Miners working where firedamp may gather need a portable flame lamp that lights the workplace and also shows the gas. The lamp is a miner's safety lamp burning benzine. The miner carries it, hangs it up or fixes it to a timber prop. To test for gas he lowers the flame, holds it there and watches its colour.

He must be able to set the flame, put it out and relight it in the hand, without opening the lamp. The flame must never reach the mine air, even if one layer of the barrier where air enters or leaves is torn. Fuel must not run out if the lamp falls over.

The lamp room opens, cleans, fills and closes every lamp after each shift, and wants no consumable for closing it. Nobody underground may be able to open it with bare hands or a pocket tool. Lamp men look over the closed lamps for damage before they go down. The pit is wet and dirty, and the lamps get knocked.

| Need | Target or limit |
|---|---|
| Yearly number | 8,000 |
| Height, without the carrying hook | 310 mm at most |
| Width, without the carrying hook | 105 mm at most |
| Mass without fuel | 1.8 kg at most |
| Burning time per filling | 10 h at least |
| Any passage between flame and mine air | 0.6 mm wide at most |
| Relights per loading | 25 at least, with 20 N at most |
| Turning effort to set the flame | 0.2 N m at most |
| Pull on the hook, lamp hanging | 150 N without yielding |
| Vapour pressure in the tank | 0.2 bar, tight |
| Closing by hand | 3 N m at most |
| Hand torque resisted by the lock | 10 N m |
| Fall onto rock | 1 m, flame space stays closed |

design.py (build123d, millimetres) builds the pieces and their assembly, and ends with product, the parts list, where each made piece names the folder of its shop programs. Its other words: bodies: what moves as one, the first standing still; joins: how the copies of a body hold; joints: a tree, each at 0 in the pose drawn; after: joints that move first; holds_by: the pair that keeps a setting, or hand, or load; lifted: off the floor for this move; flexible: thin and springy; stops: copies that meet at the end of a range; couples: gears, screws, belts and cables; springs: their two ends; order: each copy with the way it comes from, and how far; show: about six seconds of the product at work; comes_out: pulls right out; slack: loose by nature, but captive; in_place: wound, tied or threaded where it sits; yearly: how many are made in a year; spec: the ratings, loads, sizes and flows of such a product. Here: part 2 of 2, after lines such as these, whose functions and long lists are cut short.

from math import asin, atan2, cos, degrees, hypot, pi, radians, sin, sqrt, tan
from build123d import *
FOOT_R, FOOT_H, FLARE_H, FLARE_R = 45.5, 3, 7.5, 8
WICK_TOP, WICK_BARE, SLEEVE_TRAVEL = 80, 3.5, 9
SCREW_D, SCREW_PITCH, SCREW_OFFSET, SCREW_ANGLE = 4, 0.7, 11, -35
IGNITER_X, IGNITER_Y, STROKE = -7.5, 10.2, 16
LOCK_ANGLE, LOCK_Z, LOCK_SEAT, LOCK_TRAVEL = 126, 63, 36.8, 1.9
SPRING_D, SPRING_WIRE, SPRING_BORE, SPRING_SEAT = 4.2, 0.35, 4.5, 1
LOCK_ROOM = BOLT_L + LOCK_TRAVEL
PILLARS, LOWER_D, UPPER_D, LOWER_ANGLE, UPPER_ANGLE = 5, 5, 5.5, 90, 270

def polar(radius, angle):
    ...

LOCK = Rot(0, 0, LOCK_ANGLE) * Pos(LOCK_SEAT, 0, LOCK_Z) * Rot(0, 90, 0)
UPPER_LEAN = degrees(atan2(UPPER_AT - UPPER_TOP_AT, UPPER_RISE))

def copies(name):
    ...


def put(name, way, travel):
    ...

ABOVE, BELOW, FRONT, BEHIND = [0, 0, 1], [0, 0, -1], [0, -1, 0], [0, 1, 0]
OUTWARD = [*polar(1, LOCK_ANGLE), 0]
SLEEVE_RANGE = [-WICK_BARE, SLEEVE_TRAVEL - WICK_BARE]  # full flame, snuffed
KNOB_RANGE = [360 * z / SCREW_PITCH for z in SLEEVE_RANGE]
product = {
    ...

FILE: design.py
    "couples": [{"follows": "sleeve", "drive": "knob", "ratio": SCREW_PITCH / 360, "between": ["Wick lug-1", "Wick screw-1"]}],

    "stops": [
        {"joint": "cage", "at": 0, "between": ["Screw ring-1", "Deck-1"]},
        {"joint": "sleeve", "at": SLEEVE_RANGE[0], "between": ["Wick lug-1", "Wick screw-1"]},
        {"joint": "sleeve", "at": SLEEVE_RANGE[1], "between": ["Wick lug-1", "Stop washer-1"]},
        {"joint": "igniter", "at": 0, "between": ["Igniter rod-1", "Igniter case-1"]},
        {"joint": "igniter", "at": STROKE, "between": ["Scratcher-1", "Igniter case-1"]},
        {"joint": "lock", "at": 0, "between": ["Lock bolt-1", "Lock shim-1"]},
        {"joint": "lock", "at": LOCK_TRAVEL, "between": ["Lock bolt-1", "Lock cap-1"]},
    ],
    "springs": [{"copy": "Lock spring-1", "from": ["bolt", (LOCK * Pos(0, 0, SPRING_SEAT)).position], "to": ["cage", (LOCK * Pos(0, 0, LOCK_ROOM)).position]}],
    "order": [
        {"put": ["Deck-1"]},
        put("Wick tube-1", ABOVE, 15), put("Guide tube-1", BELOW, 20),
        {"group": "well", "steps": [{"put": ["Igniter well-1"]}, put("Igniter guide-1", BELOW, 10)]}, put("@well", BELOW, 20),
        put("Tank shell-1", BELOW, 45), put("Tank bottom-1", BELOW, 20),
        {"put": ["Wick-1"], "in_place": "threaded"},
        {"put": ["Wadding-1"], "in_place": "threaded"},  # packed in loose through the filler
        {"group": "sleeve", "steps": [{"put": ["Wick sleeve-1"]}, put("Wick lug-1", BELOW, 10), put("Wick screw-1", BELOW, 20), put("Stop washer-1", ABOVE, 5)]},
        put("@sleeve", ABOVE, 75), put("Wave washer-1", BELOW, 15), put("Wick knob-1", BELOW, 15),
        {"group": "igniter", "steps": [
            {"put": ["Igniter case-1"]}, put("Igniter strip-1", FRONT, 10),
            {"group": "striker", "steps": [{"put": ["Igniter rod-1"]}, put("Scratcher-1", ABOVE, 10)]},
            put("@striker", FRONT, 10), put("Igniter cover-1", FRONT, 10), put("Cover rivet-1", FRONT, 12)]},
        put("@igniter", ABOVE, 80),
        put("Plug washer-1", ABOVE, 20), put("Filler plug-1", ABOVE, 25),
        put("Glass holder-1", ABOVE, 20), put("Gasket-1", ABOVE, 20), put("Glass-1", ABOVE, 20), put("Gasket-2", ABOVE, 10),
        {"group": "inner gauze", "steps": [{"put": ["Inner gauze-1"]}, put("Inner foot ring-1", ABOVE, 95)]}, put("@inner gauze", ABOVE, 10),
        {"group": "outer gauze", "steps": [{"put": ["Outer gauze-1"]}, put("Outer foot ring-1", ABOVE, 105)]}, put("@outer gauze", ABOVE, 100),
        put("Expansion ring-1", ABOVE, 100),
        {"group": "cage", "steps": [
            {"put": ["Screw ring-1"]}, {"put": copies("Lower pillar"), "from": ABOVE, "travel": 15},
            {"group": "upper tier", "steps": [
                {"put": ["Middle ring-1"]},
                *[put(name, [*polar(-sin(radians(UPPER_LEAN)), UPPER_ANGLE + 360 * k / PILLARS), cos(radians(UPPER_LEAN))], 10) for k, name in enumerate(copies("Upper pillar"))]]},
            put("@upper tier", ABOVE, 10),
            {"group": "roof", "steps": [{"put": ["Roof-1"]}, put("Eye-1", ABOVE, 10), put("Eye washer-1", BELOW, 10)]}, put("@roof", ABOVE, 10),
            put("Hook-1", [-0.1, -0.9, 0.45], 45),
            put("Lock shim-1", OUTWARD, 10), put("Lock bolt-1", OUTWARD, 15), put("Lock spring-1", OUTWARD, 10), put("Lock cap-1", OUTWARD, 10)]},
        put("@cage", ABOVE, 185),
    ],
    "show": [
        {"move": {"hook": 115}, "seconds": 1}, {"move": {"knob": KNOB_RANGE[0]}, "seconds": 1.5},
        {"move": {"igniter": STROKE}, "seconds": 0.4}, {"move": {"igniter": 0}, "seconds": 0.5}, {"light": True, "seconds": 0.6},
        {"move": {"swivel": 180}, "seconds": 1}, {"move": {"knob": KNOB_RANGE[1]}, "seconds": 1.5}, {"light": False, "seconds": 0.3},
    ],
    "spec": {
        "size": [None, 2 * FOOT_R, 280], "grams": 1500, "use": "hand-held, outdoor", "drop_mm": 1000,
        "work": [{"drive": "knob", "by": "finger", "out": "sleeve", "travel": SLEEVE_TRAVEL, "newtons": 5}],
        "loads": [{"on": "Hook-1", "newtons": 150, "way": [-0.8, 0.2, -0.55], "at": [-112, 28, 201]},
                  {"joint": "igniter", "newtons": 20}, {"joint": "knob", "newton_metres": 0.2}, {"in": "Tank shell-1", "bar": 0.2}],
        "hot": {"Wick-1": 100, "Wick sleeve-1": 100, "Inner gauze-1": 300},  # the soaked wick stays at the fuel's boiling point; of the sleeve only the rim gets so hot
    },
}
